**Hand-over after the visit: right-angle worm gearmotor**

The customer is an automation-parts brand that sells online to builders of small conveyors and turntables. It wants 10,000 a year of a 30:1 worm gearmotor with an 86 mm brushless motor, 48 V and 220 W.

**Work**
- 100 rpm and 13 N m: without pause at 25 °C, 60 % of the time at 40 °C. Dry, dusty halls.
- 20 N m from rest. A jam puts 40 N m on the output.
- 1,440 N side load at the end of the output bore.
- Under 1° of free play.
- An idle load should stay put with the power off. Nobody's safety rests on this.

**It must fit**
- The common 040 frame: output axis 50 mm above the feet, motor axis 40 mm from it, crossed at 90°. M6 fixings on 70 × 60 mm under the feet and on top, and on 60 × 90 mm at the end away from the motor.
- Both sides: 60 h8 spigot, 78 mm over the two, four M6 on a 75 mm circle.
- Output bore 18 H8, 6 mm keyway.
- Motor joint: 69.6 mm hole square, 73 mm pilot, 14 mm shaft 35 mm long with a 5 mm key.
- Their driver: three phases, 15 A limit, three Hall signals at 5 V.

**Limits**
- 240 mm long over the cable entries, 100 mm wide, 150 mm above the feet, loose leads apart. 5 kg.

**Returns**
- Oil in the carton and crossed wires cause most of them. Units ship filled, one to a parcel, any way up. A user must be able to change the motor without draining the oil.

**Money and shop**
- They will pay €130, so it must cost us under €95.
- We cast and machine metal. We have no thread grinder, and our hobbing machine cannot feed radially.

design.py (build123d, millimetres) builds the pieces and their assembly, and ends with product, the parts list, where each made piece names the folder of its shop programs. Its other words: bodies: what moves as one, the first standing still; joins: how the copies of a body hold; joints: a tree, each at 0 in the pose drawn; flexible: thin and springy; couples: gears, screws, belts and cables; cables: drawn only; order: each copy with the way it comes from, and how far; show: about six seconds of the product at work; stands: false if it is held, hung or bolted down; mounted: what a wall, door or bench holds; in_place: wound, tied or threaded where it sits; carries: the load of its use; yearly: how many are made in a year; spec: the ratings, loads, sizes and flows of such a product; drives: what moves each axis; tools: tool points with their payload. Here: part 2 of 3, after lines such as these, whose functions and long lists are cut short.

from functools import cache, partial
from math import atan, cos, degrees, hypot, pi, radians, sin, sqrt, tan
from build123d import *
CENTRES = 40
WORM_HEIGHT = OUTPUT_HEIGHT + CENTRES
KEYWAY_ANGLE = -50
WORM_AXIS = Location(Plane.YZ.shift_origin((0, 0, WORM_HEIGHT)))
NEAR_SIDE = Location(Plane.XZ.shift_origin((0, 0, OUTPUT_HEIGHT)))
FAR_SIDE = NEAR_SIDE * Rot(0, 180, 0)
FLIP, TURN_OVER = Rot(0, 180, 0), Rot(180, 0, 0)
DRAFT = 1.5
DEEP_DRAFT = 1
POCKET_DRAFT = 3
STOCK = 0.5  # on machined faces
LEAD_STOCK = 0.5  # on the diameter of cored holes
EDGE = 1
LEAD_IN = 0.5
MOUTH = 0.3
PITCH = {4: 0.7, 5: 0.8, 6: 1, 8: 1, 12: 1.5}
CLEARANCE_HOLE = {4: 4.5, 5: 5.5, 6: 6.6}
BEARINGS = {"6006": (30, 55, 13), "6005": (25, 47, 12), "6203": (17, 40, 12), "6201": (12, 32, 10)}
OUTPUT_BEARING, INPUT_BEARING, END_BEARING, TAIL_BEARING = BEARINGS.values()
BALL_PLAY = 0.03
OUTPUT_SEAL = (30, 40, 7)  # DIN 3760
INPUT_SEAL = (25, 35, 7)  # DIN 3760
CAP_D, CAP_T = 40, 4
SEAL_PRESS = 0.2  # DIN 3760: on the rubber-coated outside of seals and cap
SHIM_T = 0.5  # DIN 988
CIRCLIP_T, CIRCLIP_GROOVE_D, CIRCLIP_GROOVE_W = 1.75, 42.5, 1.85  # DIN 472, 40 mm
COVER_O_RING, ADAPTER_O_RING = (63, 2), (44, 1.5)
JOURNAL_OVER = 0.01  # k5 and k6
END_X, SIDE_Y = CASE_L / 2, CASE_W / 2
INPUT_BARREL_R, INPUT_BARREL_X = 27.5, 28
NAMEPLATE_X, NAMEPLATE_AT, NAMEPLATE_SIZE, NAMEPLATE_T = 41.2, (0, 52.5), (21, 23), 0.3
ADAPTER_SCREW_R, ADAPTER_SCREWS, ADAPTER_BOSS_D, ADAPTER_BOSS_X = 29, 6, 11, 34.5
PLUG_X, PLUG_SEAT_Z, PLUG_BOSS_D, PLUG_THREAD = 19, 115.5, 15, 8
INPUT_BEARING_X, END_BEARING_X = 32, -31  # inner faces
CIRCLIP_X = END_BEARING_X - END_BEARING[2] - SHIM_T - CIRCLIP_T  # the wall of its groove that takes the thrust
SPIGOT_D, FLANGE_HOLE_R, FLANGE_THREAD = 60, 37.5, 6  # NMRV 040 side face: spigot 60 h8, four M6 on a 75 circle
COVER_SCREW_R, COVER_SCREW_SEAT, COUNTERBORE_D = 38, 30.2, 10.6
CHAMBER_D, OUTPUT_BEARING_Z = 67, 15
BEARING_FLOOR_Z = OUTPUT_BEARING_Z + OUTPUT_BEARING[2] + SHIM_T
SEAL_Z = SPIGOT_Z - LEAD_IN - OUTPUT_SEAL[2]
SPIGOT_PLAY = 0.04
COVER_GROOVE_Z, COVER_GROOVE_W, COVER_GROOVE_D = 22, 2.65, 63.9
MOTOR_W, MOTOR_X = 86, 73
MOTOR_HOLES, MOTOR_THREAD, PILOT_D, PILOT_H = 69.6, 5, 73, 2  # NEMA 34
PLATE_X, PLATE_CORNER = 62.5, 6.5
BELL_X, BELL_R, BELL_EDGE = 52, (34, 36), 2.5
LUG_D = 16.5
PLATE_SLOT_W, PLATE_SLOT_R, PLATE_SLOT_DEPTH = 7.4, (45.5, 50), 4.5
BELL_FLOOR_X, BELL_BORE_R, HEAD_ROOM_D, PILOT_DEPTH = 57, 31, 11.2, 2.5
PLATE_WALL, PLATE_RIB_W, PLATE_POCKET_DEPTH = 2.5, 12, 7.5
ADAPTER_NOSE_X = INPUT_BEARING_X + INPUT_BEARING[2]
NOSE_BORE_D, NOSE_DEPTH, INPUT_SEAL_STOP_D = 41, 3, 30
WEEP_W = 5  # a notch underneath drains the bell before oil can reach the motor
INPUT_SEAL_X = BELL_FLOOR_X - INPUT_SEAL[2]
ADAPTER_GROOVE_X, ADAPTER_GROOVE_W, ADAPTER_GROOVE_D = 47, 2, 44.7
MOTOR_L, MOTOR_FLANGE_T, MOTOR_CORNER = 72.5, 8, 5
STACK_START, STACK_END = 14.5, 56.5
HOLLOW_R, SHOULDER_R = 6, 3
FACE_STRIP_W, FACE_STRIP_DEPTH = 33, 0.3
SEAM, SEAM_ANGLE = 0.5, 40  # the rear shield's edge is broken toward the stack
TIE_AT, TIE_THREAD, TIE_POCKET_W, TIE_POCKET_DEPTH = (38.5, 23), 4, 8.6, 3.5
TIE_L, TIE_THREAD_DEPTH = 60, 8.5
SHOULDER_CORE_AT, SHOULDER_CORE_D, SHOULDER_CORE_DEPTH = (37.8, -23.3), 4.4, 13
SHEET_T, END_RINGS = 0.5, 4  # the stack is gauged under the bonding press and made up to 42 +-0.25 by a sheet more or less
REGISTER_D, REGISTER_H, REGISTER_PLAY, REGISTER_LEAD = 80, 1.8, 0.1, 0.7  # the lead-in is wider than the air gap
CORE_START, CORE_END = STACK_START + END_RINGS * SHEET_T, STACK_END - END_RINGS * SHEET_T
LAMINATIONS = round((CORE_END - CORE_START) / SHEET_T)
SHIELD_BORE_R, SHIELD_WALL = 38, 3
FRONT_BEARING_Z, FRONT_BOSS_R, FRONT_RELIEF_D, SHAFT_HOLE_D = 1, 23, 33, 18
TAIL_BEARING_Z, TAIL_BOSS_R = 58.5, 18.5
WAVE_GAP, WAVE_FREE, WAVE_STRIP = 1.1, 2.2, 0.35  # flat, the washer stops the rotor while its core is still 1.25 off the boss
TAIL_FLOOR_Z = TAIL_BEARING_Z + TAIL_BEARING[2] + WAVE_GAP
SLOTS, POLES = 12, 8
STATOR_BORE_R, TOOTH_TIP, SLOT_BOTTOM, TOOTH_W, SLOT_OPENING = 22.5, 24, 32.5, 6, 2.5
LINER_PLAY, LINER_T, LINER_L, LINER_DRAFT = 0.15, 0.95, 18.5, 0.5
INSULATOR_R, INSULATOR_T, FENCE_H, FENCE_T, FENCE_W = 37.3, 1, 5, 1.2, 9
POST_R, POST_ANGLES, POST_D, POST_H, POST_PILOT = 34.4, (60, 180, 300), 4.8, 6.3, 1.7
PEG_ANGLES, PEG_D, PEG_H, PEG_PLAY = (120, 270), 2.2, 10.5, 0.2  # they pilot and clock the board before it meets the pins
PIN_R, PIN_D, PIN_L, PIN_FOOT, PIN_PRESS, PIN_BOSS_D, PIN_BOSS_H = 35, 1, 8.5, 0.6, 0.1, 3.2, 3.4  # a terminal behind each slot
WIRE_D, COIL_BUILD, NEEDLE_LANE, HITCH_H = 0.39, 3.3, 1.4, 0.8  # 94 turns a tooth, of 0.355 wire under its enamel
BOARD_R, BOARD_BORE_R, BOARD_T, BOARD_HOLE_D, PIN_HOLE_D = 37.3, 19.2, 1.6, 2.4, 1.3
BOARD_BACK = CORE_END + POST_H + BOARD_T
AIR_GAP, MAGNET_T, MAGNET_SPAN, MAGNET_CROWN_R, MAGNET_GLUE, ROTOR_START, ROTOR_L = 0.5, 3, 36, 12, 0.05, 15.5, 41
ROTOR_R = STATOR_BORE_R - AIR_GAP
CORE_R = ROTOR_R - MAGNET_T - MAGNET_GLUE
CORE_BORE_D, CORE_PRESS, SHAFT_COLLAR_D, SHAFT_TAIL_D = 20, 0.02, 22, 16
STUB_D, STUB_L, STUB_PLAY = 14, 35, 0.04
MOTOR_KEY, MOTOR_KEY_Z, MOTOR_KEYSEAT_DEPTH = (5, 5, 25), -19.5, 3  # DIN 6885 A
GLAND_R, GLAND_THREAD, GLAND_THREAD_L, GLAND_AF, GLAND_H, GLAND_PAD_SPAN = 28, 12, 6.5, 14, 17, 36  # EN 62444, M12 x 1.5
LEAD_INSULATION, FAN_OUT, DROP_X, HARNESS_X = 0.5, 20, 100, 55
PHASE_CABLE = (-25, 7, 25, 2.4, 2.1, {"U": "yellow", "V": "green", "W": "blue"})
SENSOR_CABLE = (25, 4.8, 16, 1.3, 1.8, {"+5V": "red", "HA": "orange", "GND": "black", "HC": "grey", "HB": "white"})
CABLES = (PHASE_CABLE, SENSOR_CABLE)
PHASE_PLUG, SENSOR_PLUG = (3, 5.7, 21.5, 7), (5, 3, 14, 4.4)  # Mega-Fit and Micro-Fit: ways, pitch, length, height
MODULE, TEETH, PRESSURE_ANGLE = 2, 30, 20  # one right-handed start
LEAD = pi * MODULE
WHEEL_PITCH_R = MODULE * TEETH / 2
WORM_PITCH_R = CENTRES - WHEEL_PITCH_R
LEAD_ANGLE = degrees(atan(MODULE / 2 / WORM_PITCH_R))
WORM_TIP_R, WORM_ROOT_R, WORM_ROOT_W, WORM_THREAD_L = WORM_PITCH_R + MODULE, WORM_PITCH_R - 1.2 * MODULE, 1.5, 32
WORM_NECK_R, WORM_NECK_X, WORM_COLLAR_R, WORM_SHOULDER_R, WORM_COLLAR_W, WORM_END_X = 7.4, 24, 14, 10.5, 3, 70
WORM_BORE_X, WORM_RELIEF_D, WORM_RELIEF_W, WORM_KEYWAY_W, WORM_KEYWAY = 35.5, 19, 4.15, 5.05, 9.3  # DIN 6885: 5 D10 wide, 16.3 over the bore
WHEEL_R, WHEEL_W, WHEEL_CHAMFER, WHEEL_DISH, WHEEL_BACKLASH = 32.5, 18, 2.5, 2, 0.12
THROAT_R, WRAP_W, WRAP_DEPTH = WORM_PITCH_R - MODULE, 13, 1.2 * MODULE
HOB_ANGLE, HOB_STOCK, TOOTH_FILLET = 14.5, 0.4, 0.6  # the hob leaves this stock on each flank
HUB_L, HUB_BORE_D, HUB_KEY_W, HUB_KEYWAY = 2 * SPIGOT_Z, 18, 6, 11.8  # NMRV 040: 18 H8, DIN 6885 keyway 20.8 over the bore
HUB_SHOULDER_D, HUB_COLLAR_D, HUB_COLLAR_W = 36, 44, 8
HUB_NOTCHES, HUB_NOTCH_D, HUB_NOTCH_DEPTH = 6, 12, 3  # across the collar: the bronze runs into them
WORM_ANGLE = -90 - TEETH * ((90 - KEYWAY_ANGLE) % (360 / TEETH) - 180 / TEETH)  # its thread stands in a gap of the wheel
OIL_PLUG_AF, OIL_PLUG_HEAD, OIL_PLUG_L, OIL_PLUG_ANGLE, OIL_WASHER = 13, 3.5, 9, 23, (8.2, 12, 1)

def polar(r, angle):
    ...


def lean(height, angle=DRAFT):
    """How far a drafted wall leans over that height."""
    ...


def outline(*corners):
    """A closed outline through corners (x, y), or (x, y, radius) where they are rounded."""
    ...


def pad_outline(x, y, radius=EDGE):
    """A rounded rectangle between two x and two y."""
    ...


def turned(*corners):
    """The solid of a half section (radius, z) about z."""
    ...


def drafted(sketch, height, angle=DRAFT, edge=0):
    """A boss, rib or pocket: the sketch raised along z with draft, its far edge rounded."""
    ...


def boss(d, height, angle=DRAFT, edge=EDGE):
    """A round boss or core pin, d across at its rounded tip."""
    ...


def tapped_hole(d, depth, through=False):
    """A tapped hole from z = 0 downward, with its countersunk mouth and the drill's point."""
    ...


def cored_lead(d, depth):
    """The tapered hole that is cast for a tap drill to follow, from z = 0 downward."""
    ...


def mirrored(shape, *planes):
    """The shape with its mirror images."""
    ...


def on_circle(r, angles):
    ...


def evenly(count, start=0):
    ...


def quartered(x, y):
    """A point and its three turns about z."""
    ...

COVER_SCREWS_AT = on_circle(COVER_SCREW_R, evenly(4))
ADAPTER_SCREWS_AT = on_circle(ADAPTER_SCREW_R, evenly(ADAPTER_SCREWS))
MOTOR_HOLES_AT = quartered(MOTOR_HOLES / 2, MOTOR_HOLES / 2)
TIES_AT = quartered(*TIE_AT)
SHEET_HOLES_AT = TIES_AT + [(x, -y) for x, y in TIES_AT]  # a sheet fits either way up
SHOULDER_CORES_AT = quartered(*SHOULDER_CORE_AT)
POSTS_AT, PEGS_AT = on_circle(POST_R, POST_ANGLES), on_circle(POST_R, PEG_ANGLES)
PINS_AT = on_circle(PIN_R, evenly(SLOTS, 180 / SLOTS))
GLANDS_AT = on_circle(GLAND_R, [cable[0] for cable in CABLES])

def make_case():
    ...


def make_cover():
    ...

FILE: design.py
# ================================================================ motor adapter
@cache
def adapter_casting():
    face, neck, nose = MOTOR_X + STOCK, END_X - STOCK, ADAPTER_NOSE_X - STOCK
    seal, stop, pilot = INPUT_SEAL[1] / 2 - STOCK, INPUT_SEAL_STOP_D / 2 - STOCK, PILOT_D / 2 - STOCK
    with BuildPart() as adapter:
        # square plate, bell with six lugs, neck and nose
        add(Pos(Z=face) * FLIP * drafted(pad_outline((-MOTOR_W / 2, MOTOR_W / 2), (-MOTOR_W / 2, MOTOR_W / 2), PLATE_CORNER), face - PLATE_X, DEEP_DRAFT, EDGE))
        add(turned((0, nose), (INPUT_BEARING[1] / 2 + STOCK, nose), (INPUT_BEARING[1] / 2 + STOCK + lean(neck - nose), neck, 0.6), (INPUT_BARREL_R, neck), (INPUT_BARREL_R + 0.2, BELL_X, 0.6),
                   (BELL_R[0], BELL_X, BELL_EDGE), (BELL_R[1], PLATE_X, 0.8), (BELL_R[1] + EDGE, PLATE_X), (BELL_R[1] + EDGE, face), (0, face)))
        with Locations(*ADAPTER_SCREWS_AT):
            add(Pos(Z=PLATE_X + EDGE) * FLIP * boss(LUG_D, PLATE_X + EDGE - BELL_X - STOCK, 2 * DRAFT))
            add(Pos(Z=BELL_X + EDGE) * FLIP * boss(ADAPTER_BOSS_D, BELL_X + EDGE - neck, POCKET_DRAFT, 0.4))

        # slotted corners: they end blind, over the motor screws' threads
        with BuildSketch(mode=Mode.PRIVATE) as slot:
            SlotCenterToCenter(PLATE_SLOT_R[1] - PLATE_SLOT_R[0], PLATE_SLOT_W)
        with PolarLocations(sum(PLATE_SLOT_R) / 2, 4, 45):
            add(Pos(Z=PLATE_X) * drafted(slot.sketch, PLATE_SLOT_DEPTH, POCKET_DRAFT, 0.6), mode=Mode.SUBTRACT)

        # the plate is cored from the motor's side, left and right of each corner
        rim, rib_off = MOTOR_W / 2 - PLATE_WALL, PLATE_RIB_W / sqrt(2)
        with BuildSketch(mode=Mode.PRIVATE) as pocket:
            add(outline((rib_off + PLATE_RIB_W, PLATE_RIB_W), (rim, PLATE_RIB_W), (rim, rim - rib_off)))
            Circle(PILOT_D / 2 + PLATE_WALL - STOCK, mode=Mode.SUBTRACT)
            fillet(pocket.vertices(), 1.2 * EDGE)
        with PolarLocations(0, 4):
            add(mirrored(Pos(Z=face) * drafted(pocket.sketch, PLATE_POCKET_DEPTH, POCKET_DRAFT, 0.6).mirror(Plane.XY), Plane.XZ), mode=Mode.SUBTRACT)

        # inside of the bell, with room for the screw heads
        add(turned((0, nose), (NOSE_BORE_D / 2 - STOCK, nose), (NOSE_BORE_D / 2 - STOCK - lean(NOSE_DEPTH), nose + NOSE_DEPTH, 0.6), (stop - lean(3), nose + NOSE_DEPTH), (stop, INPUT_SEAL_X + STOCK),
                   (seal - lean(INPUT_SEAL[2]), INPUT_SEAL_X + STOCK, EDGE / 2), (seal, BELL_FLOOR_X + STOCK), (BELL_BORE_R, BELL_FLOOR_X + STOCK, EDGE),
                   (BELL_BORE_R + 1.5, face - PILOT_DEPTH), (pilot - lean(PILOT_DEPTH), face - PILOT_DEPTH, 0.6), (pilot, face), (0, face)), mode=Mode.SUBTRACT)
        with Locations(*ADAPTER_SCREWS_AT):
            add(Pos(Z=face) * FLIP * boss(HEAD_ROOM_D + STOCK, face - BELL_FLOOR_X - STOCK, DRAFT, EDGE / 2), mode=Mode.SUBTRACT)
            add(Pos(Z=BELL_FLOOR_X + STOCK) * FLIP * boss(CLEARANCE_HOLE[FLANGE_THREAD] - 2 * EDGE + STOCK, BELL_FLOOR_X - END_X - EDGE, POCKET_DRAFT, 0.6), mode=Mode.SUBTRACT)
    return adapter.part


def make_adapter():
    nose, seal, pilot, past = (INPUT_BEARING[1] - SPIGOT_PLAY) / 2, INPUT_SEAL[1] / 2, (PILOT_D + SPIGOT_PLAY) / 2, MOTOR_W
    groove = ADAPTER_GROOVE_X - ADAPTER_GROOVE_W / 2
    with BuildPart() as adapter:
        add(adapter_casting())
        add(turned((0, 0), (past, 0), (past, END_X), (nose, END_X), (nose, groove + ADAPTER_GROOVE_W), (ADAPTER_GROOVE_D / 2, groove + ADAPTER_GROOVE_W), (ADAPTER_GROOVE_D / 2, groove),
                   (nose, groove), (nose, ADAPTER_NOSE_X + LEAD_IN), (nose - LEAD_IN, ADAPTER_NOSE_X), (NOSE_BORE_D / 2, ADAPTER_NOSE_X), (NOSE_BORE_D / 2, ADAPTER_NOSE_X + NOSE_DEPTH),
                   (INPUT_SEAL_STOP_D / 2, ADAPTER_NOSE_X + NOSE_DEPTH), (INPUT_SEAL_STOP_D / 2, INPUT_SEAL_X), (seal, INPUT_SEAL_X), (seal, BELL_FLOOR_X - LEAD_IN),
                   (seal + LEAD_IN, BELL_FLOOR_X), (BELL_BORE_R - 2 * EDGE, BELL_FLOOR_X), (BELL_BORE_R - 2 * EDGE, MOTOR_X - PILOT_DEPTH), (pilot, MOTOR_X - PILOT_DEPTH),
                   (pilot, MOTOR_X - LEAD_IN), (pilot + LEAD_IN, MOTOR_X), (past, MOTOR_X), (past, past), (0, past)), mode=Mode.SUBTRACT)
        with Locations(Plane.XY.offset(MOTOR_X)):
            with Locations(*ADAPTER_SCREWS_AT):
                CounterBoreHole(CLEARANCE_HOLE[FLANGE_THREAD] / 2, HEAD_ROOM_D / 2, MOTOR_X - BELL_FLOOR_X, MOTOR_X - END_X)
            with Locations(*MOTOR_HOLES_AT):
                add(tapped_hole(MOTOR_THREAD, MOTOR_X - PLATE_X - PLATE_SLOT_DEPTH, through=True), mode=Mode.SUBTRACT)
            Box(WEEP_W, MOTOR_W, PILOT_DEPTH, align=(Align.CENTER, Align.MAX, Align.MAX), mode=Mode.SUBTRACT)
    return adapter.part


# ================================================================ motor shields and stack
def motor_corners(grow=0.0, strips=False):
    """The motor's section: a square with hollowed corners. The stack has a shallow strip down each face."""
    side, wall = MOTOR_W / 2 + grow, MOTOR_HOLES / 2 - HOLLOW_R + grow
    strip = [(side, -FACE_STRIP_W / 2 - FACE_STRIP_DEPTH), (side - FACE_STRIP_DEPTH, -FACE_STRIP_W / 2), (side - FACE_STRIP_DEPTH, FACE_STRIP_W / 2), (side, FACE_STRIP_W / 2 + FACE_STRIP_DEPTH)]
    quarter = strip * strips + [(side, wall, SHOULDER_R + grow), (wall, wall, HOLLOW_R - grow), (wall, side, SHOULDER_R + grow)]
    return [(*quartered(x, y)[k], *radius) for k in range(4) for x, y, *radius in quarter]


def register_cut(face, way):
    """What is turned off a shield toward the stack: the seat at z = face and the register that stands out from it along way."""
    r, tip = (REGISTER_D - REGISTER_PLAY) / 2, face + way * REGISTER_H
    return turned((MOTOR_W, face), (r, face), (r, tip - way * REGISTER_LEAD), (r - REGISTER_LEAD, tip), (0, tip), (0, tip + way), (MOTOR_W, tip + way))


def shoulder_core():
    return FLIP * boss(SHOULDER_CORE_D, SHOULDER_CORE_DEPTH, POCKET_DRAFT - 0.5)


@cache
def front_shield_casting():
    seat, bore, boss_top = STACK_START + STOCK, END_BEARING[1] / 2 - STOCK, FRONT_BEARING_Z + END_BEARING[2]
    tip, pilot = seat + REGISTER_H, PILOT_D / 2 + STOCK
    with BuildPart() as shield:
        add(Pos(Z=-STOCK) * drafted(pad_outline((-MOTOR_W / 2, MOTOR_W / 2), (-MOTOR_W / 2, MOTOR_W / 2), MOTOR_CORNER), seat + STOCK, DEEP_DRAFT))
        with Locations(Plane.XY.offset(seat)):
            with PolarLocations(0, 4):
                wall = MOTOR_HOLES / 2 - HOLLOW_R
                hollow = outline((wall, wall, HOLLOW_R), (MOTOR_W / 2 - 0.3, wall, SHOULDER_R), (MOTOR_W / 2 - 0.1, wall - 2 * SHOULDER_R), (MOTOR_W, wall - 2 * SHOULDER_R), (MOTOR_W, MOTOR_W),
                                 (wall - 2 * SHOULDER_R, MOTOR_W), (wall - 2 * SHOULDER_R, MOTOR_W / 2 - 0.1), (wall, MOTOR_W / 2 - 0.3, SHOULDER_R))
                add(Rot(0, 0, -90) * FLIP * drafted(hollow, seat - MOTOR_FLANGE_T, DEEP_DRAFT), mode=Mode.SUBTRACT)
        add(turned((0, -PILOT_H - STOCK), (pilot, -PILOT_H - STOCK), (pilot + lean(PILOT_H), -2 * STOCK), (pilot + lean(PILOT_H) + STOCK, -STOCK), (REGISTER_D / 2 + STOCK, -STOCK), (REGISTER_D / 2 + STOCK, seat),
                   (REGISTER_D / 2 + STOCK - lean(REGISTER_H), tip), (0, tip)))

        # room for the coil ends, and the bearing's boss
        add(turned((0, -PILOT_H - STOCK), (SHAFT_HOLE_D / 2 - STOCK - lean(3), -PILOT_H - STOCK), (SHAFT_HOLE_D / 2 - STOCK, FRONT_BEARING_Z - LEAD_IN),
                   (FRONT_RELIEF_D / 2 - STOCK, FRONT_BEARING_Z - LEAD_IN, EDGE), (FRONT_RELIEF_D / 2 + STOCK, FRONT_BEARING_Z + STOCK), (bore - lean(END_BEARING[2]), FRONT_BEARING_Z + STOCK, EDGE), (bore, boss_top + STOCK), (FRONT_BOSS_R, boss_top + STOCK, EDGE / 2),
                   (FRONT_BOSS_R + lean(boss_top), SHIELD_WALL, 1.5), (SHIELD_BORE_R - lean(tip), SHIELD_WALL, 1.5), (SHIELD_BORE_R, tip), (0, tip)), mode=Mode.SUBTRACT)

        # each of the eight shoulders is cored from the stack's side
        with Locations(Plane.XY.offset(seat)):
            with Locations(*SHOULDER_CORES_AT):
                add(shoulder_core(), mode=Mode.SUBTRACT)
            with Locations(*TIES_AT):
                add(FLIP * boss(CLEARANCE_HOLE[TIE_THREAD] - LEAD_STOCK - 2 * lean(SHOULDER_CORE_DEPTH), SHOULDER_CORE_DEPTH, edge=0.6), mode=Mode.SUBTRACT)
    return shield.part


def make_front_shield():
    bore, boss_top, pilot = END_BEARING[1] / 2, FRONT_BEARING_Z + END_BEARING[2], PILOT_D / 2
    with BuildPart() as shield:
        add(front_shield_casting())
        add(register_cut(STACK_START, 1), mode=Mode.SUBTRACT)
        add(turned((0, -2 * PILOT_H), (MOTOR_W, -2 * PILOT_H), (MOTOR_W, 0), (pilot, 0), (pilot, LEAD_IN - PILOT_H), (pilot - LEAD_IN, -PILOT_H), (SHAFT_HOLE_D / 2, -PILOT_H),
                   (SHAFT_HOLE_D / 2, FRONT_BEARING_Z), (bore, FRONT_BEARING_Z),
                   (bore, boss_top - LEAD_IN), (bore + LEAD_IN, boss_top), (FRONT_BOSS_R + EDGE, boss_top), (FRONT_BOSS_R + EDGE, STACK_START), (0, STACK_START)), mode=Mode.SUBTRACT)
        with Locations(*MOTOR_HOLES_AT):
            Hole(CLEARANCE_HOLE[MOTOR_THREAD] / 2, STACK_START)
        with Locations(*TIES_AT):
            Hole(CLEARANCE_HOLE[TIE_THREAD] / 2, STACK_START)
        with BuildSketch():
            with PolarLocations(0, 4):
                with Locations((TIE_AT[0] + TIE_POCKET_W / 2, TIE_AT[1])):
                    SlotCenterToCenter(TIE_POCKET_W, TIE_POCKET_W)
        extrude(amount=TIE_POCKET_DEPTH, mode=Mode.SUBTRACT)
    return shield.part


@cache
def rear_shield_casting():
    seat, bore, floor = STACK_END - STOCK, TAIL_BEARING[1] / 2 - STOCK, MOTOR_L - SHIELD_WALL
    tip = seat - REGISTER_H
    with BuildPart() as shield:
        add(Pos(Z=STACK_END + SEAM) * drafted(outline(*motor_corners()), MOTOR_L - STACK_END - SEAM, DEEP_DRAFT, 1.5 * EDGE))
        add(Pos(Z=STACK_END + SEAM) * FLIP * drafted(outline(*motor_corners()), SEAM + STOCK, SEAM_ANGLE))
        add(turned((0, tip), (REGISTER_D / 2 + STOCK - lean(REGISTER_H), tip), (REGISTER_D / 2 + STOCK, seat), (0, seat)))

        # room for the coil ends and the board, the bearing's boss, and a pad with a cored hole for each gland
        add(turned((0, tip), (SHIELD_BORE_R, tip), (SHIELD_BORE_R - lean(floor - tip), floor, 1.5), (TAIL_BOSS_R + lean(floor - TAIL_BEARING_Z), floor, 1.5),
                   (TAIL_BOSS_R, TAIL_BEARING_Z - STOCK, EDGE / 2), (bore, TAIL_BEARING_Z - STOCK), (bore - lean(TAIL_BEARING[2], POCKET_DRAFT - 0.5), TAIL_FLOOR_Z - STOCK, EDGE), (0, TAIL_FLOOR_Z - STOCK)), mode=Mode.SUBTRACT)
        pad = outline(*on_circle(TAIL_BOSS_R - EDGE / 2, (GLAND_PAD_SPAN / 2, -GLAND_PAD_SPAN / 2)), *on_circle(SHIELD_BORE_R + 2 * EDGE, (-GLAND_PAD_SPAN / 2, GLAND_PAD_SPAN / 2)))
        add([Rot(Z=cable[0]) * Pos(Z=floor + EDGE) * TURN_OVER * drafted(pad, GLAND_THREAD_L - SHIELD_WALL + EDGE, POCKET_DRAFT, EDGE / 2) for cable in CABLES])
        add([Pos(x, y, MOTOR_L) * cored_lead(GLAND_THREAD, GLAND_THREAD_L + EDGE) for x, y in GLANDS_AT], mode=Mode.SUBTRACT)
        with Locations(Plane.XY.offset(seat)):
            with Locations(*SHOULDER_CORES_AT):
                add(FLIP * shoulder_core(), mode=Mode.SUBTRACT)
            with Locations(*TIES_AT):
                add(FLIP * cored_lead(TIE_THREAD, TIE_THREAD_DEPTH), mode=Mode.SUBTRACT)
    return shield.part


def make_rear_shield():
    bore = TAIL_BEARING[1] / 2
    with BuildPart() as shield:
        add(rear_shield_casting())
        add(register_cut(STACK_END, -1), mode=Mode.SUBTRACT)
        add(turned((0, STACK_END), (TAIL_BOSS_R + EDGE, STACK_END), (TAIL_BOSS_R + EDGE, TAIL_BEARING_Z), (bore + LEAD_IN, TAIL_BEARING_Z), (bore, TAIL_BEARING_Z + LEAD_IN),
                   (bore, TAIL_FLOOR_Z), (0, TAIL_FLOOR_Z)), mode=Mode.SUBTRACT)
        add([Pos(x, y, STACK_END) * FLIP * tapped_hole(TIE_THREAD, TIE_THREAD_DEPTH) for x, y in TIES_AT], mode=Mode.SUBTRACT)
        add([Pos(x, y, MOTOR_L) * tapped_hole(GLAND_THREAD, GLAND_THREAD_L, through=True) for x, y in GLANDS_AT], mode=Mode.SUBTRACT)
    return shield.part


def slot_corners(inset=0.0):
    """A stator slot along x, between two parallel-sided teeth; its last and first corner lie in the opening."""
    half = radians(180 / SLOTS)
    tip, bottom, flank = TOOTH_TIP + inset, SLOT_BOTTOM - inset, TOOTH_W / 2 + inset
    side = [(along * cos(half) + flank * sin(half), flank * cos(half) - along * sin(half), max(1.2 - inset, 0.4)) for along in (tip, bottom)]
    middle = [(bottom / cos(half), 0), *((x, -y, r) for x, y, r in reversed(side))]
    lip = (tip + sin(half) * SLOT_OPENING / 2) / cos(half) - tan(half) * SLOT_OPENING
    return [(lip, -SLOT_OPENING / 2), *side, *middle, (lip, SLOT_OPENING / 2)]


def slot_punch_corners():
    mouth = STATOR_BORE_R - 1.5
    return [(mouth, -SLOT_OPENING / 2), *slot_corners(), (mouth, SLOT_OPENING / 2)]


def make_lamination():
    with BuildPart() as lamination:
        with BuildSketch():
            add(outline(*motor_corners(strips=True)))
            Circle(STATOR_BORE_R, mode=Mode.SUBTRACT)
            with PolarLocations(0, SLOTS, 180 / SLOTS):
                add(outline(*slot_punch_corners()), mode=Mode.SUBTRACT)
            with Locations(*SHEET_HOLES_AT):
                Circle(CLEARANCE_HOLE[TIE_THREAD] / 2, mode=Mode.SUBTRACT)
        extrude(amount=SHEET_T)
    return lamination.part


def make_end_lamination():
    """Four of these at each end of the stack make the seat for a shield's register"""
    with BuildPart() as lamination:
        with BuildSketch():
            add(outline(*motor_corners(strips=True)))
            Circle(REGISTER_D / 2, mode=Mode.SUBTRACT)
            with Locations(*SHEET_HOLES_AT):
                Circle(CLEARANCE_HOLE[TIE_THREAD] / 2, mode=Mode.SUBTRACT)
        extrude(amount=SHEET_T)
    return lamination.part


# ================================================================ windings, board and rotor
def insulator_window():
    """The room for the wire in one slot, with its opening toward the bore; it widens toward the liner's tip."""
    inner = slot_corners(LINER_PLAY + LINER_T - lean(LINER_L, LINER_DRAFT))
    mouth = STATOR_BORE_R - 1.5
    section = outline((mouth, -SLOT_OPENING / 2 - 0.2), (inner[0][0], -SLOT_OPENING / 2 - 0.2), *inner[1:-1], (inner[0][0], SLOT_OPENING / 2 + 0.2), (mouth, SLOT_OPENING / 2 + 0.2))
    return Pos(Z=-LINER_L) * drafted(section, LINER_L + INSULATOR_T, LINER_DRAFT)


def make_insulator():
    """Lies on the end of the core at z = 0, and lines the slots half way."""
    fence = TOOTH_TIP + LINER_PLAY + LINER_T - FENCE_T
    back = SLOT_BOTTOM - LINER_PLAY - LINER_T + 0.1
    with BuildPart() as insulator:
        add(turned((STATOR_BORE_R + 0.4, 0), (INSULATOR_R, 0), (INSULATOR_R - lean(INSULATOR_T), INSULATOR_T), (STATOR_BORE_R + 0.4 + lean(INSULATOR_T), INSULATOR_T)))
        with PolarLocations(0, SLOTS, 180 / SLOTS):
            add(Rot(180, 0, 0) * drafted(outline(*slot_corners(LINER_PLAY)), LINER_L, LINER_DRAFT))
            add(insulator_window(), mode=Mode.SUBTRACT)

        # fences keep the coil ends in; three posts carry the board, two pegs guide it, and twelve bosses hold the terminal pins
        with PolarLocations(0, SLOTS):
            add([Pos(Z=INSULATOR_T) * drafted(pad_outline((x, x + FENCE_T), (-w / 2, w / 2), 0.4), FENCE_H - INSULATOR_T, LINER_DRAFT) for x, w in ((fence - 0.1, FENCE_W), (back, FENCE_W + 4))])
        with Locations(*POSTS_AT):
            add(Pos(Z=INSULATOR_T) * boss(POST_D, POST_H - INSULATOR_T, LINER_DRAFT, 0.3))
            add(Pos(Z=POST_H) * FLIP * boss(POST_PILOT, POST_H - INSULATOR_T + 0.2, LINER_DRAFT, 0.2), mode=Mode.SUBTRACT)
        with Locations(*PEGS_AT):
            add(turned((0, 0), (PEG_D / 2 + lean(PEG_H, LINER_DRAFT), 0), (PEG_D / 2, PEG_H - EDGE), (PEG_D / 6, PEG_H), (0, PEG_H)))
        with Locations(*PINS_AT):
            add(Pos(Z=INSULATOR_T) * boss(PIN_BOSS_D, PIN_BOSS_H - INSULATOR_T, LINER_DRAFT, 0.3))
            with Locations((0, 0, PIN_BOSS_H)):
                CounterSinkHole((PIN_D - PIN_PRESS) / 2, PIN_D / 2 + MOUTH, PIN_BOSS_H - PIN_FOOT)
    return insulator.part


def make_terminal_pin():
    r = PIN_D / 2
    return turned((0, 0), (r / 2, 0), (r, r / 2), (r, PIN_L - r), (r / 3, PIN_L), (0, PIN_L))


def make_coil():
    """The winding on the tooth along +x, with z = 0 in the middle of the core.
    One wire runs through all twelve; between two teeth it takes two turns round a pin, which are drawn as a ring on each coil"""
    face, inset = (CORE_END - CORE_START) / 2, LINER_PLAY + LINER_T
    half_l, ends = face + INSULATOR_T, (TOOTH_TIP + inset, SLOT_BOTTOM - inset)
    with BuildPart() as coil:
        for x in ends:
            half_w = x * tan(pi / SLOTS) - NEEDLE_LANE / 2 / cos(pi / SLOTS)
            with BuildSketch(Plane.YZ.offset(x)):
                RectangleRounded(2 * half_w, 2 * (half_l + COIL_BUILD), COIL_BUILD)
        loft()
        with BuildSketch(Plane.YZ.offset(ends[0])):
            Rectangle(TOOTH_W + 2 * inset, 2 * half_l)
        extrude(amount=ends[1] - ends[0], mode=Mode.SUBTRACT)
        for level, side in enumerate((-1, 1)):
            hitch = Vector(*polar(PIN_R, side * 180 / SLOTS), face + PIN_BOSS_H + HITCH_H + level * (HITCH_H + WIRE_D / 2))
            start = Vector(ends[1] - EDGE, side * (FENCE_W / 2 + 1.8), half_l + COIL_BUILD - 1.3)
            with BuildSketch(Plane(start, z_dir=hitch - start)):
                Circle(WIRE_D / 2)
            extrude(amount=(hitch - start).length)
            with Locations(hitch - (0, 0, WIRE_D / 2)):
                Cylinder(PIN_D / 2 + WIRE_D, HITCH_H)
                Cylinder(PIN_D / 2, 2 * HITCH_H, mode=Mode.SUBTRACT)
    return coil.part


def lead_pads(angle, sheath_d, bend, core_d, ring, colours):
    """The holes for a cable's cores: a ring on the board, straight under its gland."""
    x, y = polar(GLAND_R, angle)
    return {name: (x + u, y + v) for name, (u, v) in zip(colours, on_circle(ring, evenly(len(colours), angle + 180)))}


def make_hall_board():
    """Three copper rings join every third pin, which sets the coils in delta, four in parallel. The Hall latches face the rotor, so the board lies turned over."""
    holes = [(BOARD_HOLE_D, POSTS_AT), (PEG_D + PEG_PLAY, PEGS_AT), (PIN_HOLE_D, PINS_AT), *((cable[3] - LEAD_INSULATION, lead_pads(*cable).values()) for cable in CABLES)]
    with BuildPart() as board:
        with BuildSketch():
            Circle(BOARD_R)
            Circle(BOARD_BORE_R, mode=Mode.SUBTRACT)
            for d, places in holes:
                with Locations([(x, -y) for x, y in places]):
                    Circle(d / 2, mode=Mode.SUBTRACT)
        extrude(amount=BOARD_T)
    return board.part


def motor_shaft_section(stock=0.0):
    """From the stub's end to the tail; stock is what is left on the stub and the journals for grinding."""
    stub, front = (STUB_D - STUB_PLAY) / 2 + stock, (END_BEARING[0] + JOURNAL_OVER) / 2 + stock
    seat, tail = (CORE_BORE_D + CORE_PRESS) / 2, (TAIL_BEARING[0] + JOURNAL_OVER) / 2 + stock
    collar, core_end, end = FRONT_BEARING_Z + END_BEARING[2], ROTOR_START + ROTOR_L, TAIL_BEARING_Z + TAIL_BEARING[2]
    return [(stub - LEAD_IN, -STUB_L), (stub, LEAD_IN - STUB_L), (stub, 0), (front - LEAD_IN, 0), (front, LEAD_IN), (front, collar), (SHAFT_COLLAR_D / 2, collar),
            (SHAFT_COLLAR_D / 2, ROTOR_START), (seat, ROTOR_START), (seat, core_end - LEAD_IN), (seat - LEAD_IN, core_end), (SHAFT_TAIL_D / 2, core_end),
            (SHAFT_TAIL_D / 2, TAIL_BEARING_Z), (tail, TAIL_BEARING_Z), (tail, end - LEAD_IN), (tail - LEAD_IN, end)]


MOTOR_KEY_AT = Location(Plane((STUB_D / 2 - MOTOR_KEYSEAT_DEPTH, 0, MOTOR_KEY_Z), (0, 0, 1), (1, 0, 0)))


def make_key(width, height, length):
    """Parallel key, DIN 6885 A."""
    with BuildPart() as key:
        with BuildSketch():
            SlotOverall(length, width)
        extrude(amount=height)
    return key.part


def make_motor_shaft():
    """The core's seat has a straight knurl, which is rolled on and not drawn"""
    section = motor_shaft_section()
    with BuildPart() as shaft:
        add(turned((0, section[0][1]), *section, (0, section[-1][1])))
        add(MOTOR_KEY_AT * make_key(*MOTOR_KEY), mode=Mode.SUBTRACT)
    return shaft.part


def make_rotor_core():
    with BuildPart() as core:
        with BuildSketch():
            Circle(CORE_R)
            Circle(CORE_BORE_D / 2, mode=Mode.SUBTRACT)
        extrude(amount=ROTOR_L)
        chamfer(core.edges().filter_by(GeomType.CIRCLE), LEAD_IN)
    return core.part


def make_magnet():
    """Crowned, so that the air gap opens toward its edges: the motor cogs by less than 0.03 N m."""
    with BuildPart() as magnet:
        with BuildSketch():
            with Locations((ROTOR_R - MAGNET_CROWN_R, 0)):
                Circle(MAGNET_CROWN_R)
            Circle(ROTOR_R - MAGNET_T, mode=Mode.SUBTRACT)
            add(outline((0, 0), *on_circle(2 * ROTOR_R, (-MAGNET_SPAN / 2, MAGNET_SPAN / 2))), mode=Mode.INTERSECT)
        extrude(amount=ROTOR_L)
    return magnet.part


# ================================================================ worm, wheel and hub
def worm_section(stock=0.0):
    """From the capped end to the motor's end; stock is what is left on the journals for grinding."""
    far, near = (END_BEARING[0] + JOURNAL_OVER) / 2 + stock, (INPUT_BEARING[0] + JOURNAL_OVER) / 2 + stock
    tail, thread, run_out = END_BEARING_X - END_BEARING[2], WORM_THREAD_L / 2, WORM_TIP_R - WORM_NECK_R
    return [(far - LEAD_IN, tail), (far, tail + LEAD_IN), (far, END_BEARING_X), (WORM_SHOULDER_R, END_BEARING_X), (WORM_SHOULDER_R, END_BEARING_X + WORM_COLLAR_W),
            (WORM_NECK_R, -WORM_NECK_X), (WORM_NECK_R, -thread - run_out / 2), (WORM_TIP_R, run_out / 2 - thread), (WORM_TIP_R, thread - run_out / 2), (WORM_NECK_R, thread + run_out / 2),
            (WORM_NECK_R, WORM_NECK_X), (WORM_COLLAR_R, INPUT_BEARING_X - WORM_COLLAR_W), (WORM_COLLAR_R, INPUT_BEARING_X), (near, INPUT_BEARING_X),
            (near, WORM_END_X - 2 * (LEAD_IN + stock)), (near - stock - LEAD_IN, WORM_END_X)]


def make_worm():
    """The flanks are polished after hardening, since no thread grinder is at hand"""
    section, bore, relief = worm_section(), STUB_D / 2, WORM_BORE_X + WORM_RELIEF_W
    top = WORM_TIP_R + EDGE / 2
    mouth = WORM_ROOT_W / 2 + lean(top - WORM_ROOT_R, PRESSURE_ANGLE)
    with BuildPart() as groove:
        with BuildLine() as path:
            Helix(LEAD, LEAD, WORM_PITCH_R)
        sweep(Plane.XZ * outline((WORM_ROOT_R, -WORM_ROOT_W / 2), (top, -mouth), (top, mouth), (WORM_ROOT_R, WORM_ROOT_W / 2)), path.line, is_frenet=True)
    with BuildPart() as worm:
        add(turned((0, section[0][1]), *section, (bore + LEAD_IN, WORM_END_X), (bore, WORM_END_X - LEAD_IN), (bore, relief), (WORM_RELIEF_D / 2, relief),
                   (WORM_RELIEF_D / 2, WORM_BORE_X), (0, WORM_BORE_X)))
        with BuildSketch(Plane.XY.offset(relief)):
            Rectangle(WORM_KEYWAY, WORM_KEYWAY_W, align=(Align.MIN, Align.CENTER))
        extrude(amount=WORM_END_X - relief, mode=Mode.SUBTRACT)
        for turn in range(-4, 4):
            add(Pos(Z=turn * LEAD) * groove.part & Cylinder(2 * top, 2 * WORM_NECK_X, mode=Mode.PRIVATE), mode=Mode.SUBTRACT)
    return worm.part

def cutter_width(height, depth, angle, thicker):
    """Half the width of a generating tooth, at a height above its rounded tip, which lies that depth under the pitch line."""
    rounding = TOOTH_FILLET - sqrt(abs(TOOTH_FILLET ** 2 - max(TOOTH_FILLET - height, 0) ** 2))
    return LEAD / 4 + thicker + lean(height - depth, angle) - rounding * tan(radians(45 - angle / 2))


def generated(r, side, rack, pitch_r):
    """The angle of the flank that a rack of points (x, y) leaves at radius r, as it rolls on the pitch circle."""
    return side * degrees(max(side * (atan(y / x) - (y - along) / pitch_r) for x, along in rack if x <= r for y in (-sqrt(r * r - x * x), sqrt(r * r - x * x))))


def hobbed_flank(r, side):
    pitch_r, depth = WHEEL_PITCH_R / cos(radians(LEAD_ANGLE)), 1.25 * MODULE
    return generated(r, side, [(pitch_r - depth + k / 50, side * cutter_width(k / 50, depth, HOB_ANGLE, -HOB_STOCK)) for k in range(350)], pitch_r)


def wrapped_root(z):
    return CENTRES - sqrt((WORM_PITCH_R + WRAP_DEPTH) ** 2 - z ** 2)


def wrapped_flank(r, side, z):
    """The worm's section in the plane z is the rack, so the flank touches the thread along a line across the face."""
    rack = []
    for k in range(350):
        x = wrapped_root(z) + k / 50
        height = WORM_PITCH_R + WRAP_DEPTH - hypot(CENTRES - x, z)
        rack.append((x, side * cutter_width(height, WRAP_DEPTH, PRESSURE_ANGLE, WHEEL_BACKLASH / 2) + MODULE / 2 * atan(z / (CENTRES - x))))
    return generated(r, side, rack, WHEEL_PITCH_R)


def tooth_gap(flank, root):
    """The gap between two of the wheel's teeth, on +x, from the root out past the tips."""
    radii = [root + 0.05 + (WHEEL_R + EDGE / 2 - root) * (k / 10) ** 1.6 for k in range(11)]
    with BuildSketch() as gap:
        with BuildLine():
            left, right = (Spline([polar(r, flank(r, side)) for r in radii]) for side in (-1, 1))
            Line(left @ 0, right @ 0)
            Line(left @ 1, right @ 1)
        make_face()
    return gap.face()


THROAT_LIP = sqrt(THROAT_R ** 2 - (CENTRES - WHEEL_R) ** 2)


def make_wheel_rim():
    """A throated bronze rim, cast round the hub's collar. Its flanks are the envelope of the worm.
    The hobbing machine cannot feed radially, so the gaps are hobbed narrow and straight through, and the flanks milled hollow"""
    half, over = WHEEL_W / 2, WHEEL_W / 2 + EDGE
    twist = degrees(over * tan(radians(LEAD_ANGLE)) / WHEEL_PITCH_R)
    hobbed = tooth_gap(hobbed_flank, WHEEL_PITCH_R / cos(radians(LEAD_ANGLE)) - 1.25 * MODULE)
    sections = [Plane.XY.offset(z) * tooth_gap(partial(wrapped_flank, z=z), wrapped_root(z)) for z in (WRAP_W * k / 6 for k in range(-3, 4))]
    with BuildPart() as sector:
        with BuildSketch(Plane.XZ.rotated((0, 0, -180 / TEETH))):
            with BuildLine():
                side = [(WHEEL_R, THROAT_LIP), (WHEEL_R, half - WHEEL_CHAMFER), (WHEEL_R - WHEEL_CHAMFER, half), (HUB_SHOULDER_D / 2 + WHEEL_DISH, half), (HUB_SHOULDER_D / 2, half - WHEEL_DISH)]
                Polyline(*side, *[(r, -z) for r, z in reversed(side)])
                ThreePointArc((WHEEL_R, -THROAT_LIP), (CENTRES - THROAT_R, 0), (WHEEL_R, THROAT_LIP))
            make_face()
        revolve(axis=Axis.Z, revolution_arc=360 / TEETH)
        loft([Pos(Z=k * over) * Rot(Z=k * twist) * hobbed for k in (-1, 0, 1)], mode=Mode.SUBTRACT)
        loft(sections, mode=Mode.SUBTRACT)
    skin = sector.faces() - sector.faces().filter_by(GeomType.PLANE).filter_by(Plane.XY, reverse=True)
    with BuildPart() as rim:
        add(Solid(Shell([Rot(Z=angle) * face for angle in evenly(TEETH) for face in skin])))
        add(hub_collar(), mode=Mode.SUBTRACT)
    return rim.part


HUB_NOTCHES_AT = on_circle((HUB_COLLAR_D + HUB_NOTCH_D) / 2 - HUB_NOTCH_DEPTH, evenly(HUB_NOTCHES, 180 / HUB_NOTCHES))


def hub_collar():
    """Locks the rim along the hub, and by its notches against turning."""
    with BuildPart() as collar:
        with BuildSketch():
            Circle(HUB_COLLAR_D / 2)
            with Locations(*HUB_NOTCHES_AT):
                Circle(HUB_NOTCH_D / 2, mode=Mode.SUBTRACT)
        extrude(amount=HUB_COLLAR_W / 2, both=True)
    return collar.part


def hub_section(stock=0.0):
    """From an end to the collar; stock is what is left on the journal for grinding."""
    journal, end, shoulder = (OUTPUT_BEARING[0] + JOURNAL_OVER) / 2 + stock, HUB_L / 2, HUB_SHOULDER_D / 2
    return [(journal - stock - LEAD_IN, end), (journal, end - 2 * (LEAD_IN + stock)), (journal, OUTPUT_BEARING_Z), (shoulder, OUTPUT_BEARING_Z), (shoulder, HUB_COLLAR_W / 2)]


def make_hub():
    bore, end = HUB_BORE_D / 2, HUB_L / 2
    half = [(bore, end - LEAD_IN), (bore + LEAD_IN, end), *hub_section()[:-1]]
    with BuildPart() as hub:
        add(hub_collar())
        Cylinder(bore, HUB_L, mode=Mode.SUBTRACT)
        add(turned(*half, *[(r, -z) for r, z in reversed(half)]))
        Box(HUB_KEYWAY, HUB_KEY_W, HUB_L, align=(Align.MIN, Align.CENTER, Align.CENTER), mode=Mode.SUBTRACT)
    return hub.part


def nameplate_corners():
    w, h = NAMEPLATE_SIZE
    return [(-w / 2, -h / 2, 2), (w / 2, -h / 2, 2), (w / 2, h / 2, 2), (-w / 2, h / 2, 2)]


def make_nameplate():
    with BuildPart() as plate:
        extrude(outline(*nameplate_corners()), NAMEPLATE_T, dir=(0, 0, 1))
    return plate.part


# ================================================================ bought parts
def bearing_sizes(bore, outside):
    """Radii of the inner ring's land, the balls' track and the outer ring's land, and of a ball."""
    section = (outside - bore) / 2
    return bore / 2 + 0.32 * section, (bore + outside) / 4, outside / 2 - 0.32 * section, 0.28 * section


def make_inner_ring(bore, outside, width):
    land, track, _, ball = bearing_sizes(bore, outside)
    with BuildPart() as ring:
        add(turned((bore / 2, 0, 0.4), (land, 0), (land, width), (bore / 2, width, 0.4)))
        with Locations((0, 0, width / 2)):
            with PolarLocations(track, int(1.8 * track / ball)):
                Sphere(ball)
        add(Pos(Z=width / 2 - 0.4) * make_ring(2 * track - ball / 1.5, 2 * track + ball / 1.5, 0.8))
    return ring.part


def make_outer_ring(bore, outside, width, sealed=False):
    """The outer ring with its raceway; a motor's bearing has a seal on each side as well."""
    inner, track, land, ball = bearing_sizes(bore, outside)
    with BuildPart() as ring:
        add(turned((land, 0), (outside / 2, 0, 0.4), (outside / 2, width, 0.4), (land, width)))
        with Locations((0, 0, width / 2)):
            Torus(track, ball + BALL_PLAY, mode=Mode.SUBTRACT)
        if sealed:
            add([Pos(Z=z) * make_ring(2 * inner + 0.2, 2 * land, 0.5) for z in (0.3, width - 0.8)])
    return ring.part


def make_ring(bore, outside, thickness):
    return turned((bore / 2, 0), (outside / 2, 0), (outside / 2, thickness), (bore / 2, thickness))


def make_o_ring(bore, cord):
    with BuildPart() as ring:
        Torus((bore + cord) / 2, cord / 2)
    return ring.part


def make_lip_seal(shaft, outside, width):
    """Open toward the oil at z = 0, with a sprung lip and a dust lip; rubber, steel ring and garter spring are one solid"""
    r, rim = shaft / 2, (outside + SEAL_PRESS) / 2
    with BuildPart() as seal:
        add(turned((rim - 1.2, 0), (rim - 0.3, 0), (rim, 0.6), (rim, width, 0.4), (r + 1.7, width), (r + 1.4, width - 0.5), (r + 0.6, width - 0.1), (r, width - 0.1), (r + 0.8, width - 1.8),
                   (r - 0.1, 2), (r + 0.7, 0.8), (r + 2.2, 0.8), (r + 2.2, 2.8), (r + 1.8, width - 2), (rim - 1.2, width - 2)))
        with Locations(Plane.XY.offset(width)):
            with PolarLocations(rim - 1.7, 8, 17):
                Hole(0.4, 0.4)
    return seal.part


def make_end_cap():
    """A steel cup under 0.6 of rubber, which the bore squeezes by a sixth; drawn as one solid"""
    r = (CAP_D + SEAL_PRESS) / 2
    return turned((0, CAP_T), (r, CAP_T, 0.5), (r, 0.6), (r - 0.3, 0), (r - 1.5, 0), (r - 1.5, CAP_T - 1.5, 0.8), (0, CAP_T - 1.5))


def make_circlip():
    """DIN 472, as it sits in its groove."""
    r = CIRCLIP_GROOVE_D / 2
    with BuildPart() as clip:
        with BuildSketch():
            Circle(r)
            with Locations((0, 0.8)):
                Circle(r - 3.1, mode=Mode.SUBTRACT)
            eyes = on_circle(r - 3.2, (70, 110))
            with Locations(*eyes):
                Circle(2.8)
                Circle(1.25, mode=Mode.SUBTRACT)
            add(outline((0, 0), polar(2 * r, 77), polar(2 * r, 103)), mode=Mode.SUBTRACT)
        extrude(amount=CIRCLIP_T)
    return clip.part


def make_wave_washer():
    """Three waves, drawn at their free height; pressed to their gap they give 37 N, and 24 to 51 N as the stack's height scatters."""
    rims = [Edge.make_spline([(*polar(r, angle), (WAVE_GAP - WAVE_STRIP + (WAVE_FREE - WAVE_STRIP) * cos(radians(3 * angle))) / 2) for angle in evenly(24)], periodic=True)
            for r in (TAIL_BEARING[1] / 2 - 3, TAIL_BEARING[1] / 2 - 0.3)]
    return Solid.extrude(Face.make_surface_from_curves(*rims), (0, 0, WAVE_STRIP))


def screw_shank(d, length):
    tip = 0.12 * d
    return [(0, -length), (d / 2 - tip, -length), (d / 2, tip - length), (d / 2, 0)]


def make_socket_screw(d, length):
    """ISO 4762."""
    head, key = {5: (8.5, 4), 6: (10, 5)}[d]
    with BuildPart() as screw:
        add(turned(*screw_shank(d, length), (head / 2, 0), (head / 2, d, 0.1 * d), (0, d)))
        with BuildSketch(Plane.XY.offset(d)):
            RegularPolygon(key / 2, 6, major_radius=False, rotation=30)
        extrude(amount=-0.55 * d, mode=Mode.SUBTRACT)
    return screw.part


def make_pan_screw(d, length, head, height):
    """ISO 7045 and ISO 7049, with a cross recess."""
    with BuildPart() as screw:
        add(turned(*screw_shank(d, length), (head / 2, 0), (head / 2, height, 0.55 * height), (0, height)))
        with BuildSketch(Plane.XY.offset(height)):
            Rectangle(0.55 * head, 0.12 * head)
            Rectangle(0.12 * head, 0.55 * head)
        extrude(amount=-0.6 * height, mode=Mode.SUBTRACT)
    return screw.part


def make_oil_plug():
    with BuildPart() as plug:
        with BuildSketch():
            RegularPolygon(OIL_PLUG_AF / 2, 6, major_radius=False)
        extrude(amount=OIL_PLUG_HEAD)
        add(turned((0, 0), (OIL_PLUG_AF, 0), (OIL_PLUG_AF / 2, OIL_PLUG_HEAD), (0, OIL_PLUG_HEAD)), mode=Mode.INTERSECT)
        add(turned(*screw_shank(PLUG_THREAD, OIL_PLUG_L), (0, 0)))
        with BuildSketch(Plane.XY.offset(OIL_PLUG_HEAD)):
            RegularPolygon(2.5, 6, major_radius=False)
        extrude(amount=-3.5, mode=Mode.SUBTRACT)
    return plug.part


def make_gland(cable_d):
    """Body, sealing ring and cap nut as one solid, tightened on the sheath"""
    r, corner, way = GLAND_THREAD / 2, GLAND_AF / sqrt(3), GLAND_THREAD / 3
    with BuildPart() as gland:
        with BuildSketch():
            RegularPolygon(GLAND_AF / 2, 6, major_radius=False)
        extrude(amount=GLAND_H)
        add(turned((0, 0), (GLAND_AF, 0), (corner, 2.5), (r, 3), (r, 5), (corner, 5.5), (corner, 11), (GLAND_AF / 2 - 0.2, 12), (GLAND_AF / 2 - 0.2, GLAND_H, 2.5), (0, GLAND_H)), mode=Mode.INTERSECT)
        add(turned(*screw_shank(GLAND_THREAD, GLAND_THREAD_L), (0, 0)))
        add(turned((0, -GLAND_THREAD_L), (way, -GLAND_THREAD_L), (way, 6), (cable_d / 2, 7), (cable_d / 2, GLAND_H), (0, GLAND_H)), mode=Mode.SUBTRACT)
    return gland.part


def plug_ways(ways, pitch, length, height):
    """Where the leads enter a plug, as (y, z)."""
    return [((k - (ways - 1) / 2) * pitch, height / 2) for k in range(ways)]


def make_plug(ways, pitch, length, height):
    """A single-row housing with a latch and keyed noses; the leads enter at x = 0."""
    places, nose = plug_ways(ways, pitch, length, height), 0.43 * pitch
    with BuildPart() as plug:
        Box(length / 2, ways * pitch + 0.8, height, align=(Align.MAX, Align.CENTER, Align.MIN))
        with BuildSketch(Plane.YZ.offset(-length / 2)):
            for k, place in enumerate(places):
                cut = 0.1 if k else nose / 2
                add(Pos(*place) * outline((-nose, nose), (-nose, cut - nose), (cut - nose, -nose), (nose - cut, -nose), (nose, cut - nose), (nose, nose)))
        extrude(amount=-length / 2)
        hook = -0.8 * length
        latch = outline((-3, 0), (-3, 1.4), (-1, 2), (-1, 3), (hook, 2.4), (hook, 0.5), (hook + 1.5, 0.5), (hook + 1.5, 1.4), (-5, 1.4), (-5, 0))
        extrude(Plane.XZ * Pos(0, height) * latch, pitch / 2, both=True)
        for x, depth in ((0, -0.3 * length), (-length, 0.3 * length)):
            with BuildSketch(Plane.YZ.offset(x)):
                with Locations(*places):
                    Rectangle(1.3 * nose, 1.3 * nose)
            extrude(amount=depth, mode=Mode.SUBTRACT)
    return plug.part


# ================================================================ assembly
MOTOR = WORM_AXIS * Pos(Z=MOTOR_X)
WORM = WORM_AXIS * Rot(Z=WORM_ANGLE)
ROTOR = WORM * Pos(Z=MOTOR_X)
WHEEL = NEAR_SIDE * Rot(Z=KEYWAY_ANGLE)
PHASE_PLUG_Y, SENSOR_PLUG_Y = (x + 2 * cable[2] for (x, y), cable in zip(GLANDS_AT, CABLES))
END_RINGS_Z = [start + k * SHEET_T for start in (STACK_START, CORE_END) for k in range(END_RINGS)]

if __name__ == "__main__":
    lamination, end_lamination, insulator, coil, magnet = make_lamination(), make_end_lamination(), make_insulator(), make_coil(), make_magnet()
    inner = {name: make_inner_ring(*size) for name, size in BEARINGS.items()}
    outer = {name: make_outer_ring(*BEARINGS[name]) for name in ("6006", "6005", "6203")}
    output_seal, output_shim = make_lip_seal(*OUTPUT_SEAL), make_ring(45, OUTPUT_BEARING[1] - 0.1, SHIM_T)
    cover_screw, adapter_screw, motor_screw = make_socket_screw(6, 12), make_socket_screw(6, 16), make_socket_screw(5, 14)
    tie_screw, board_screw, spring_washer = make_pan_screw(TIE_THREAD, TIE_L, 8, 3.1), make_pan_screw(2.2, 6.5, 4.2, 1.8), make_ring(5.3, 10, 0.5)
    terminal_pin, both_sides = make_terminal_pin(), (NEAR_SIDE, FAR_SIDE)
    assembly = Compound(children=[
        Location() * make_case(),  # Case-1
        NEAR_SIDE * make_cover(),  # Side cover-1
        NEAR_SIDE * Pos(Z=COVER_GROOVE_Z) * make_o_ring(*COVER_O_RING),  # Cover O-ring-1
        *[NEAR_SIDE * Pos(x, y, COVER_SCREW_SEAT) * cover_screw for x, y in COVER_SCREWS_AT],  # Cover screw
        WHEEL * make_hub(),  # Hollow hub-1
        WHEEL * make_wheel_rim(),  # Worm wheel-1
        *[side * Pos(Z=OUTPUT_BEARING_Z) * inner["6006"] for side in both_sides],  # Output bearing inner ring
        *[side * Pos(Z=OUTPUT_BEARING_Z) * outer["6006"] for side in both_sides],  # Output bearing outer ring
        *[side * Pos(Z=BEARING_FLOOR_Z - SHIM_T) * output_shim for side in both_sides],  # Output shim
        *[side * Pos(Z=SEAL_Z) * output_seal for side in both_sides],  # Output seal
        WORM * make_worm(),  # Worm shaft-1
        WORM_AXIS * Pos(Z=INPUT_BEARING_X) * inner["6005"],  # Input bearing inner ring-1
        WORM_AXIS * Pos(Z=INPUT_BEARING_X) * outer["6005"],  # Input bearing outer ring-1
        WORM_AXIS * Pos(Z=END_BEARING_X - END_BEARING[2]) * inner["6203"],  # End bearing inner ring-1
        WORM_AXIS * Pos(Z=END_BEARING_X - END_BEARING[2]) * outer["6203"],  # End bearing outer ring-1
        WORM_AXIS * Pos(Z=CIRCLIP_X + CIRCLIP_T) * make_ring(28, END_BEARING[1] - 0.1, SHIM_T),  # Worm shim-1
        WORM_AXIS * Pos(Z=CIRCLIP_X) * make_circlip(),  # Circlip-1
        WORM_AXIS * Pos(Z=CAP_T + LEAD_IN - END_X) * FLIP * make_end_cap(),  # End cap-1
        Pos(PLUG_X, 0, PLUG_SEAT_Z) * make_ring(*OIL_WASHER),  # Plug washer-1
        Pos(PLUG_X, 0, PLUG_SEAT_Z + OIL_WASHER[2]) * Rot(Z=OIL_PLUG_ANGLE) * make_oil_plug(),  # Oil plug-1
        Location(Plane.YZ.offset(-NAMEPLATE_X - NAMEPLATE_T)) * Pos(*NAMEPLATE_AT) * make_nameplate(),  # Nameplate-1
        WORM_AXIS * make_adapter(),  # Motor adapter-1
        WORM_AXIS * Pos(Z=ADAPTER_GROOVE_X) * make_o_ring(*ADAPTER_O_RING),  # Adapter O-ring-1
        WORM_AXIS * Pos(Z=INPUT_SEAL_X) * make_lip_seal(*INPUT_SEAL),  # Input seal-1
        *[WORM_AXIS * Pos(x, y, BELL_FLOOR_X) * adapter_screw for x, y in ADAPTER_SCREWS_AT],  # Adapter screw
        MOTOR * make_front_shield(),  # Front shield-1
        MOTOR * make_rear_shield(),  # Rear shield-1
        *[MOTOR * Pos(Z=CORE_START + k * SHEET_T) * lamination for k in range(LAMINATIONS)],  # Stator lamination
        *[MOTOR * Pos(Z=z) * end_lamination for z in END_RINGS_Z],  # End lamination
        MOTOR * Pos(Z=CORE_START) * TURN_OVER * insulator,  # Slot insulator-1
        MOTOR * Pos(Z=CORE_END) * insulator,  # Slot insulator-2
        *[MOTOR * Pos(x, y, CORE_END + PIN_FOOT) * terminal_pin for x, y in PINS_AT],  # Terminal pin
        *[MOTOR * Pos(Z=(CORE_START + CORE_END) / 2) * Rot(Z=angle) * coil for angle in evenly(SLOTS)],  # Stator coil
        MOTOR * Pos(Z=BOARD_BACK) * TURN_OVER * make_hall_board(),  # Hall board-1
        *[MOTOR * Pos(x, y, BOARD_BACK) * board_screw for x, y in POSTS_AT],  # Board screw
        MOTOR * Pos(*GLANDS_AT[0], MOTOR_L) * make_gland(PHASE_CABLE[1]),  # Phase gland-1
        MOTOR * Pos(*GLANDS_AT[1], MOTOR_L) * make_gland(SENSOR_CABLE[1]),  # Sensor gland-1
        Pos(HARNESS_X, PHASE_PLUG_Y) * make_plug(*PHASE_PLUG),  # Phase plug-1
        Pos(HARNESS_X, SENSOR_PLUG_Y) * make_plug(*SENSOR_PLUG),  # Sensor plug-1
        ROTOR * make_motor_shaft(),  # Motor shaft-1
        ROTOR * MOTOR_KEY_AT * make_key(*MOTOR_KEY),  # Motor key-1
        ROTOR * Pos(Z=ROTOR_START) * make_rotor_core(),  # Rotor core-1
        *[ROTOR * Pos(Z=ROTOR_START) * Rot(Z=angle) * magnet for angle in evenly(POLES)],  # Rotor magnet
        MOTOR * Pos(Z=FRONT_BEARING_Z) * inner["6203"],  # Front bearing inner ring-1
        MOTOR * Pos(Z=FRONT_BEARING_Z) * make_outer_ring(*END_BEARING, sealed=True),  # Front bearing outer ring-1
        MOTOR * Pos(Z=TAIL_BEARING_Z) * inner["6201"],  # Rear bearing inner ring-1
        MOTOR * Pos(Z=TAIL_BEARING_Z) * make_outer_ring(*TAIL_BEARING, sealed=True),  # Rear bearing outer ring-1
        MOTOR * Pos(Z=TAIL_FLOOR_Z - WAVE_GAP) * make_wave_washer(),  # Wave washer-1
        *[MOTOR * Pos(x, y, TIE_POCKET_DEPTH) * FLIP * tie_screw for x, y in TIES_AT],  # Tie screw
        *[MOTOR * Pos(x, y, MOTOR_FLANGE_T) * spring_washer for x, y in MOTOR_HOLES_AT],  # Spring washer
        *[MOTOR * Pos(x, y, MOTOR_FLANGE_T + 0.5) * motor_screw for x, y in MOTOR_HOLES_AT],  # Motor screw
    ])


def copies(name, count):
    return [f"{name}-{k + 1}" for k in range(count)]


def rings(name, k=1):
    return [f"{name} bearing inner ring-{k}", f"{name} bearing outer ring-{k}"]


def bearing(name, number, grams, seals=""):
    bought = "ball bearing {}{}, {} x {} x {}".format(number, seals, *BEARINGS[number])
    return {f"{name} bearing {ring} ring": {"bought": bought, "material": "bearing steel 100Cr6", "finish": "steel", "grams": grams / 2} for ring in ("inner", "outer")}


def put(names, way, travel):
    return {"put": names if isinstance(names, list) else [names], "from": way, "travel": travel}


def gland(clamps):
    return {"bought": f"cable gland M12 x 1.5 with strain relief, for cables of {clamps}, nickel-plated", "material": "brass C360", "finish": "nickel", "grams": 11,
            "threads": [{"male": True, "d": GLAND_THREAD, "pitch": PITCH[GLAND_THREAD], "from": [0, 0, 0], "to": [0, 0, -GLAND_THREAD_L]}]}


def harness(cable, plug):
    """The cores rise straight from the board into the sheath, which the gland clamps. The cable turns back along the far side and drops to its plug."""
    angle, sheath_d, bend, core_d, ring, colours = cable
    gland_y, rise = polar(GLAND_R, angle)
    y, z, floor, rear = gland_y + 2 * bend, WORM_HEIGHT + rise, plug[3] / 2 + 0.5, MOTOR_X + MOTOR_L
    tip, stripped = rear + GLAND_H + 2, HARNESS_X + FAN_OUT
    runs = [(sheath_d, "black", [([rear, gland_y, z], TO_MOTOR), ([tip, gland_y, z], TO_MOTOR), ([tip + bend, gland_y + bend, z], FAR), ([tip, y, z], TO_CAP), ([DROP_X + bend, y, z], TO_CAP),
                                 ([DROP_X, y, z - bend], DOWN), ([DROP_X, y, floor + bend], DOWN), ([DROP_X - bend, y, floor], TO_CAP), ([stripped - EDGE, y, floor], TO_CAP)])]
    for (u, v), (across, height), colour in zip(lead_pads(*cable).values(), plug_ways(*plug), colours.values()):
        laid_up = [rear + EDGE, gland_y + (u - gland_y) * 2 / 3, z + (v - rise) * 2 / 3]
        runs += [(core_d, colour, [([MOTOR_X + BOARD_BACK, u, WORM_HEIGHT + v], TO_MOTOR), (laid_up, TO_MOTOR)]),
                 (core_d, colour, [([stripped, y + across / 4, floor], TO_CAP), ([HARNESS_X, y + across, height], TO_CAP)])]
    return [{"d": d, "finish": f"{colour} plastic", "through": [["frame", *point] for point in points]} for d, colour, points in runs]
